We keep losing small fit-out jobs because we have no perforated cable tray of our own. I'd like you to design one for electricians running power, control and data cable along walls, ceilings and machine frames in dry buildings. They lay the cables in from above and need to lead a branch out through the bottom or either side at least every 150 mm. We'd sell about 30 km a year. Aim for a making cost under $8 a metre, with no more than $5,000 of tooling up front.

It has to butt up to the 100 x 50 mm (outside) bends and tees already on site. Their slotted splice plates are 2 mm thick and take M6 bolts 11 and 39 mm above the underside. Brackets are 2 mm thick and 41 mm wide, slotted for M6 bolts 36.5 mm either side of the centre, and usually 1.5 m apart; some customers hang tray from M8 rod instead. Our snap-in cable rings need openings of 65 x 30 mm underneath and 65 x 20 mm at the sides, with 3.5 mm corner radii, and they grip an edge 1.5 mm thick.

Work to EN 61537: 0.3 kN/m of cable, sag no more than a hundredth of the span, no collapse at 1.7 times the load, and 50 milliohms at most across a joint. It should survive a 1.5 kA earth fault for one second. I want at least 4,000 mm² of room for cable, a mouth of at least 70 mm, and at least 30% of the bottom open for cooling. The edges that cables are laid over mustn't cut sheaths or hands. One fitter has to manage it, so keep it under 2 kg/m, in lengths that fit a 2.4 m van floor.

**Design reasoning**

**What 1.5 m of cable asks of the tray**

1. **Rate it at 0.35 kN/m.** The brief asks for 0.3, so this leaves some margin. One simple span carries 0.35 × 1,500 = 525 N, and its bending moment is 0.35 × 1,500² / 8 = 98,400 N mm. Sag may reach 15 mm. The difficulty is less the load than the openings, which remove much of the base and walls exactly where a beam needs them.

**A section that survives its own windows**

2. **Make one folded channel with inward lips.** A welded wire basket is light and open, but gives the snap-in rings no sheet edge to grip. A plain U-channel does, so I compare it with a lipped one at the brief's 0.3 kN/m, or 84,400 N mm. The cut is through the windows and upper slots, where least steel remains.
   - Plain U: second moment of area about 42,100 mm⁴, top edge 34.1 mm from the neutral axis, stress 84,400 × 34.1 / 42,100 = 68 MPa.
   - Lipped: about 62,650 mm⁴ and 29.0 mm, stress 39 MPa.

   The U is strong enough on paper, but its top edge is free to buckle and stands up as a 1.5 mm edge under the cables. The lips stiffen that edge and turn it inward.

3. **Turn the lips in, 10 mm wide.** Outward lips of that width, kept within 100 mm overall, leave 80 × 48.5 = 3,880 mm² for cable. That misses 4,000, and the walls no longer line up with the existing fittings. Inward lips leave an 80 mm mouth and 97 × 47 mm inside, about 4,560 mm² after the corners.

4. **Use 1.5 mm galvanised steel strip, DX51D+Z275.** The rings fix the thickness. Zinc suits dry interiors and leaves bare metal for earthing. Stainless costs more for corrosion resistance this site doesn't need. Galvanising after folding adds a process and builds zinc up in the slots.

5. **Bend at 2 mm inside radius.** All four bends run along the strip's grain, where a 1 mm radius would craze the coating and steel. They run unbroken from end to end, because every opening stops short of them.

**One repeat that suits windows, brackets and joints**

6. **Repeat the holes every 125 mm.** A 65 mm window then leaves a 60 mm bridge, wide enough for a 41 mm bracket. At 100 mm the bridge would be 35 mm and the bracket would overlap the windows. Twelve repeats make 1,500 mm, so once one bracket sits under a bridge, all of them do.

7. **Make lengths of 2,000 mm, or 16 repeats.** A 3 m length doesn't fit the van. A 1.5 m length needs a third more joints, and they fall at the same place in every span. At 2 m, a span holds one splice at most. With end spans kept free of splices, a joint needs to pass only shear.

8. **Place the windows around the load path.** In each repeat, two base windows sit 25 mm either side of the centre line, leaving a 20 mm strip between them for cables to lie on. The bridges carry the weight out to the walls. Each side window is centred 17.5 mm up. It starts 4 mm above the lower bend and ends 8 mm below the upper slots.

**Slots for bolts, rods and earth lugs**

9. **Cut M6 slots 7 mm wide.** Each repeat has four 15 mm slots in the base, 36.5 mm from the centre line. In each repeat, each wall has two 15 mm slots at 11 mm height and three 33 mm slots at 39 mm. These heights match the splice plates, and the long slots also take cable ties. The outermost slots stop 5 mm from the end of the repeat, so slots are 10 mm apart across a joint, as they are between any two repeats.

10. **Use round-head bolts with short square necks for brackets and splices.** The smooth head faces the cables, and the neck can't turn in the slot. The neck is up to 3 mm long, so the mating plate must be more than 1.5 mm thick. At 2 mm, 1.5 + 2 = 3.5 mm covers it.

11. **Use a plain hex bolt for the earth lug.** A square neck would stand proud of the 1.5 mm wall and hold the lug off it. A 12 mm washer at 11 mm height clears the bend by 1.5 mm.

12. **Put two 18 × 9 mm slots on the centre line of each repeat for M8 rod.** The base can't carry a support load at its middle, so the rod needs a bearer reaching under both walls.

**Making 30 km without a dedicated line**

13. **Punch and fold.** Roll forming at 10 m/min would finish the year's 30,000 m in 50 hours, leaving a costly set of rolls idle. Laser cutting means about 24.6 m of cut per tray and burns zinc off the edges. A turret press needs five plain punches and 320 hits for the holes.

Making:
- Buy coil slit to 208.6 mm with deburred edges, cut to 2,180 mm. The slit edges become the lips, so no punch cuts the long edges of the mouth.
- Punch from the cable side, so burrs face out. The clamps hold a 90 mm tab at each end.
- Part the tabs with a 25 x 5 mm punch, leaving small joints; snap them off and level the blank. The tabs cost 180 / 2,180 = 8% of the strip.
- File off the stubs of the joints, then pass the flat blank under rotary deburring brushes on both faces. They take the burrs off the holes and cut ends and round the edges, which is harder to do once the walls are up.
- Fold the lips, then the walls, with a gooseneck punch and a 10 mm die. The nearest holes are about 6.1 mm from the bend line in the flat, outside the die's 5 mm half-opening.

Bought separately for the site: brackets, M8 rods with full-width bearers, M6 bolts, washers and serrated flange nuts, splice plates, rings, earth lugs and bonding jumpers. The tray needs no factory assembly.

Fitting on site:
1. Fix and level the brackets at 1.5 m.
2. Lay the tray with bridges over the brackets and bolt it loosely.
3. Fit the splices, with none in an end span, align the run and tighten.
4. Bond each end of the run to earth.
5. Snap rings into the windows to be used, then lay in and tie the cables.

**Check against the brief**

- **Fit to existing fittings, 100 × 50 mm:** met.
- **Splice plates, brackets and rings:** met; slot rows, bridges and openings match the given sizes.
- **Branch every 150 mm:** met, 125 mm.
- **Cable room and mouth:** met, about 4,560 mm² and 80 mm.
- **Base open 30%:** met, 36%.
- **Mass:** met, 3.27 kg a length, or 1.63 kg/m.
- **Van floor:** met, 2.0 m.
- **Sag:** met. The beam sum gives 1.8 mm. With splices and window flexing I estimate 2.3 mm, against 15.
- **No collapse at 1.7 times load:** to be tested. Average stress at the lips is 98,400 × 29.0 / 62,650 = 46 MPa at 0.35 kN/m. At window corners in a spliced run I estimate 260 MPa at 1.7 times that load, close to 270 MPa, which is only DX51D's minimum tensile strength. The grade guarantees no yield, so a minimum must be agreed with the mill before the test.
- **M8 rod:** met only with a full-width bearer. A nut and washer alone hold an estimated 85 N, far below the 525 N of one span.
- **Earth fault:** to be tested at the bolted bonds and splices. The least steel section is 143 mm²; at about 55 A/mm² for one second it carries 7.9 kA. An M6 bond with a 16 mm² copper jumper carries less, an estimated 2 kA.
- **Joint resistance, 50 milliohms:** to be tested.
- **Safe edges:** met along the mouth, missed at the holes and cut ends until a trial proves the brushing. Left as punched, those edges could cut hands and sheaths, and gloves don't cure a sharp edge. Brushing adds a pass to the making cost. Before release, the trial has to show that the brushed edges are safe for hands and sheaths and that enough zinc stays on. Cable exits still need rings, and fitters need gloves.
- **Making cost and tooling:** not costed, so both stay open. Before release, price 5.4 kg of strip a length, punching, brushing and folding against $8 a metre, and the six punches and any folding tools against $5,000. Pre-coated strip, plain punches and a single piece serve both aims.

Two weak spots remain. The 5 mm web beside a short wall slot at an open end bends under a firm sideways hand, at an estimated 40 N, until a splice plate backs it. The centre strip and walls take only about 130 N from a palm, also an estimate, so nobody should lean on the tray. Neither is settled: the end web must be widened or every open end given a splice plate, and the buyer must be asked whether the tray has to bear a leaning hand. If it does, the centre strip and walls need stiffening.

design.py (build123d, millimetres) builds the pieces and their assembly, and ends with product, the parts list, where each made piece names the folder of its shop programs. Its other words: bodies: what moves as one, the first standing still; order: each copy with the way it comes from, and how far; stands: false if it is held, hung or bolted down; mounted: what a wall, door or bench holds; carries: the load of its use; yearly: how many are made in a year; spec: the ratings, loads, sizes and flows of such a product; tools: tool points with their payload.

FILE: design.py
"""Perforated distribution cable tray 100 x 50 (EN 61537), one piece of galvanised strip."""
from build123d import *


# Section, outside sizes
WIDTH = 100
HEIGHT = 50
LIP = 10  # ends in the strip's own deburred edge, over which the cables are laid in
THICKNESS = 1.5
BEND_RADIUS = 2  # inside; galvanised strip bent along its grain would craze at R1

# The hole pattern repeats along the tray and runs on across a butt joint.
PITCH = 125
REPEATS = 16
LENGTH = REPEATS * PITCH
END_REPEAT_X = (LENGTH - PITCH) / 2

# Cable exits in the middle of each repeat; they take snap-in protection rings.
WINDOW_LENGTH = 65
WINDOW_RADIUS = 3.5
BASE_WINDOW_WIDTH = 30
BASE_WINDOW_Y = 25
SIDE_WINDOW_HEIGHT = 20
SIDE_WINDOW_Z = 17.5

# Slots for M6 bolts (ISO 273 coarse clearance).
# Slotted brackets and splice plates, 2 mm or thicker, take short-square-neck bolts (ISO 8678).
# An earth lug takes a hex bolt (ISO 4017 M6x16), a plain and a conical washer and a nut: no square neck.
SLOT_WIDTH = 7
SLOT_MARGIN = 5  # from the end of a repeat to its outermost slots; a splice plate backs this web at a cut end
SHORT_SLOT_LENGTH = 15
BASE_SLOT_Y = 36.5
WALL_SLOT_Z = 11
LONG_SLOT_LENGTH = 33
LONG_SLOT_Z = 39

# Slots that pass an M8 hanger rod (ISO 273 medium clearance); its bearer must reach under both walls.
CENTRE_SLOT_WIDTH = 9
CENTRE_SLOT_LENGTH = 18

# Slot centres, each way from the middle of a repeat
SHORT_SLOT_X = (PITCH - SHORT_SLOT_LENGTH) / 2 - SLOT_MARGIN
LONG_SLOT_X = (PITCH - LONG_SLOT_LENGTH) / 2 - SLOT_MARGIN
CENTRE_SLOT_X = (PITCH - CENTRE_SLOT_LENGTH) / 2 - SLOT_MARGIN

# A span holds one splice at most, and an end span none: splices then need pass only shear, across their slots.
WORKING_LOAD = 0.35  # N a mm of run, on brackets 1.5 m apart


def make_tray():
    """Lipped channel along x; the origin is the middle of its underside."""
    with BuildPart() as tray:
        # Base, walls and inward lips
        with BuildSketch(Plane.YZ):
            with Locations((0, HEIGHT / 2)):
                RectangleRounded(WIDTH, HEIGHT, BEND_RADIUS + THICKNESS)
            offset(amount=-THICKNESS, mode=Mode.SUBTRACT)
            with Locations((0, HEIGHT)):
                Rectangle(WIDTH - 2 * LIP, HEIGHT, mode=Mode.SUBTRACT)
        extrude(amount=LENGTH / 2, both=True)

        # Windows and slots in the base
        with BuildSketch(Plane.XY), GridLocations(PITCH, 0, REPEATS, 1):
            with GridLocations(0, 2 * BASE_WINDOW_Y, 1, 2):
                RectangleRounded(WINDOW_LENGTH, BASE_WINDOW_WIDTH, WINDOW_RADIUS)
            with GridLocations(2 * SHORT_SLOT_X, 2 * BASE_SLOT_Y, 2, 2):
                SlotOverall(SHORT_SLOT_LENGTH, SLOT_WIDTH)
            # A pair of centre slots in each repeat
            with GridLocations(2 * CENTRE_SLOT_X, 0, 2, 1):
                SlotOverall(CENTRE_SLOT_LENGTH, CENTRE_SLOT_WIDTH)
        extrude(amount=THICKNESS, mode=Mode.SUBTRACT)

        # Windows and slots through both walls
        with BuildSketch(Plane.XZ), GridLocations(PITCH, 0, REPEATS, 1):
            with Locations((0, SIDE_WINDOW_Z)):
                RectangleRounded(WINDOW_LENGTH, SIDE_WINDOW_HEIGHT, WINDOW_RADIUS)
            with Locations((0, WALL_SLOT_Z)), GridLocations(2 * SHORT_SLOT_X, 0, 2, 1):
                SlotOverall(SHORT_SLOT_LENGTH, SLOT_WIDTH)
            with Locations((0, LONG_SLOT_Z)), GridLocations(LONG_SLOT_X, 0, 3, 1):
                SlotOverall(LONG_SLOT_LENGTH, SLOT_WIDTH)
        extrude(amount=WIDTH / 2, both=True, mode=Mode.SUBTRACT)
    return tray.part


if __name__ == "__main__":
    assembly = Compound(children=[
        Location((0, 0, 0)) * make_tray(),  # Tray-1
    ])

product = {
    "name": "Perforated distribution cable tray 100 x 50",
    "yearly": 15000,  # some 30 km of tray a year
    "pieces": {"Tray": {"folder": "tray", "material": "galvanised steel DX51D", "finish": "zinc steel"}},
    "bodies": {"tray": ["Tray-1"]},
    "order": [{"put": ["Tray-1"]}],
    "stands": False,
    "mounted": ["Tray-1"],  # held only at its brackets and splices, which are sold separately
    "carries": [{"on": ["Tray-1"], "newtons": round(WORKING_LOAD * LENGTH)}],  # the cables on one length
    "spec": {
        "size": [LENGTH, WIDTH, HEIGHT],
        "grams": 3270,
        "mates": [
            ["Tray-1", "M6 bracket bolt slot", [END_REPEAT_X + SHORT_SLOT_X, BASE_SLOT_Y, 0], [0, 0, -1]],
            ["Tray-1", "M8 hanger rod slot", [END_REPEAT_X + CENTRE_SLOT_X, 0, 0], [0, 0, -1]],
            ["Tray-1", "M6 splice bolt slot", [END_REPEAT_X + SHORT_SLOT_X, -WIDTH / 2, WALL_SLOT_Z], [0, -1, 0]],
            ["Tray-1", "M6 earth hex bolt slot", [END_REPEAT_X - SHORT_SLOT_X, -WIDTH / 2, WALL_SLOT_Z], [0, -1, 0]],
            ["Tray-1", "base ring opening 30x65", [END_REPEAT_X, BASE_WINDOW_Y, THICKNESS], [0, 0, 1]],
            ["Tray-1", "side ring opening 20x65", [END_REPEAT_X, -WIDTH / 2, SIDE_WINDOW_Z], [0, -1, 0]],
        ],
        "swap": {"pull": [0, 0, 1], "grip": "Tray-1", "release": "bracket and splice bolts", "live": False, "tools": True},
        # Volts and hertz are those of the insulated cables; the tray conducts only in an earth fault.
        # The fault current is for one second, through a 16 mm2 copper bond on an M6 bolt.
        "volts": 400, "hz": 50, "amps": 0, "ka": 2, "watts_lost": 0, "cooling": "AN", "ip": 0,
    },
}
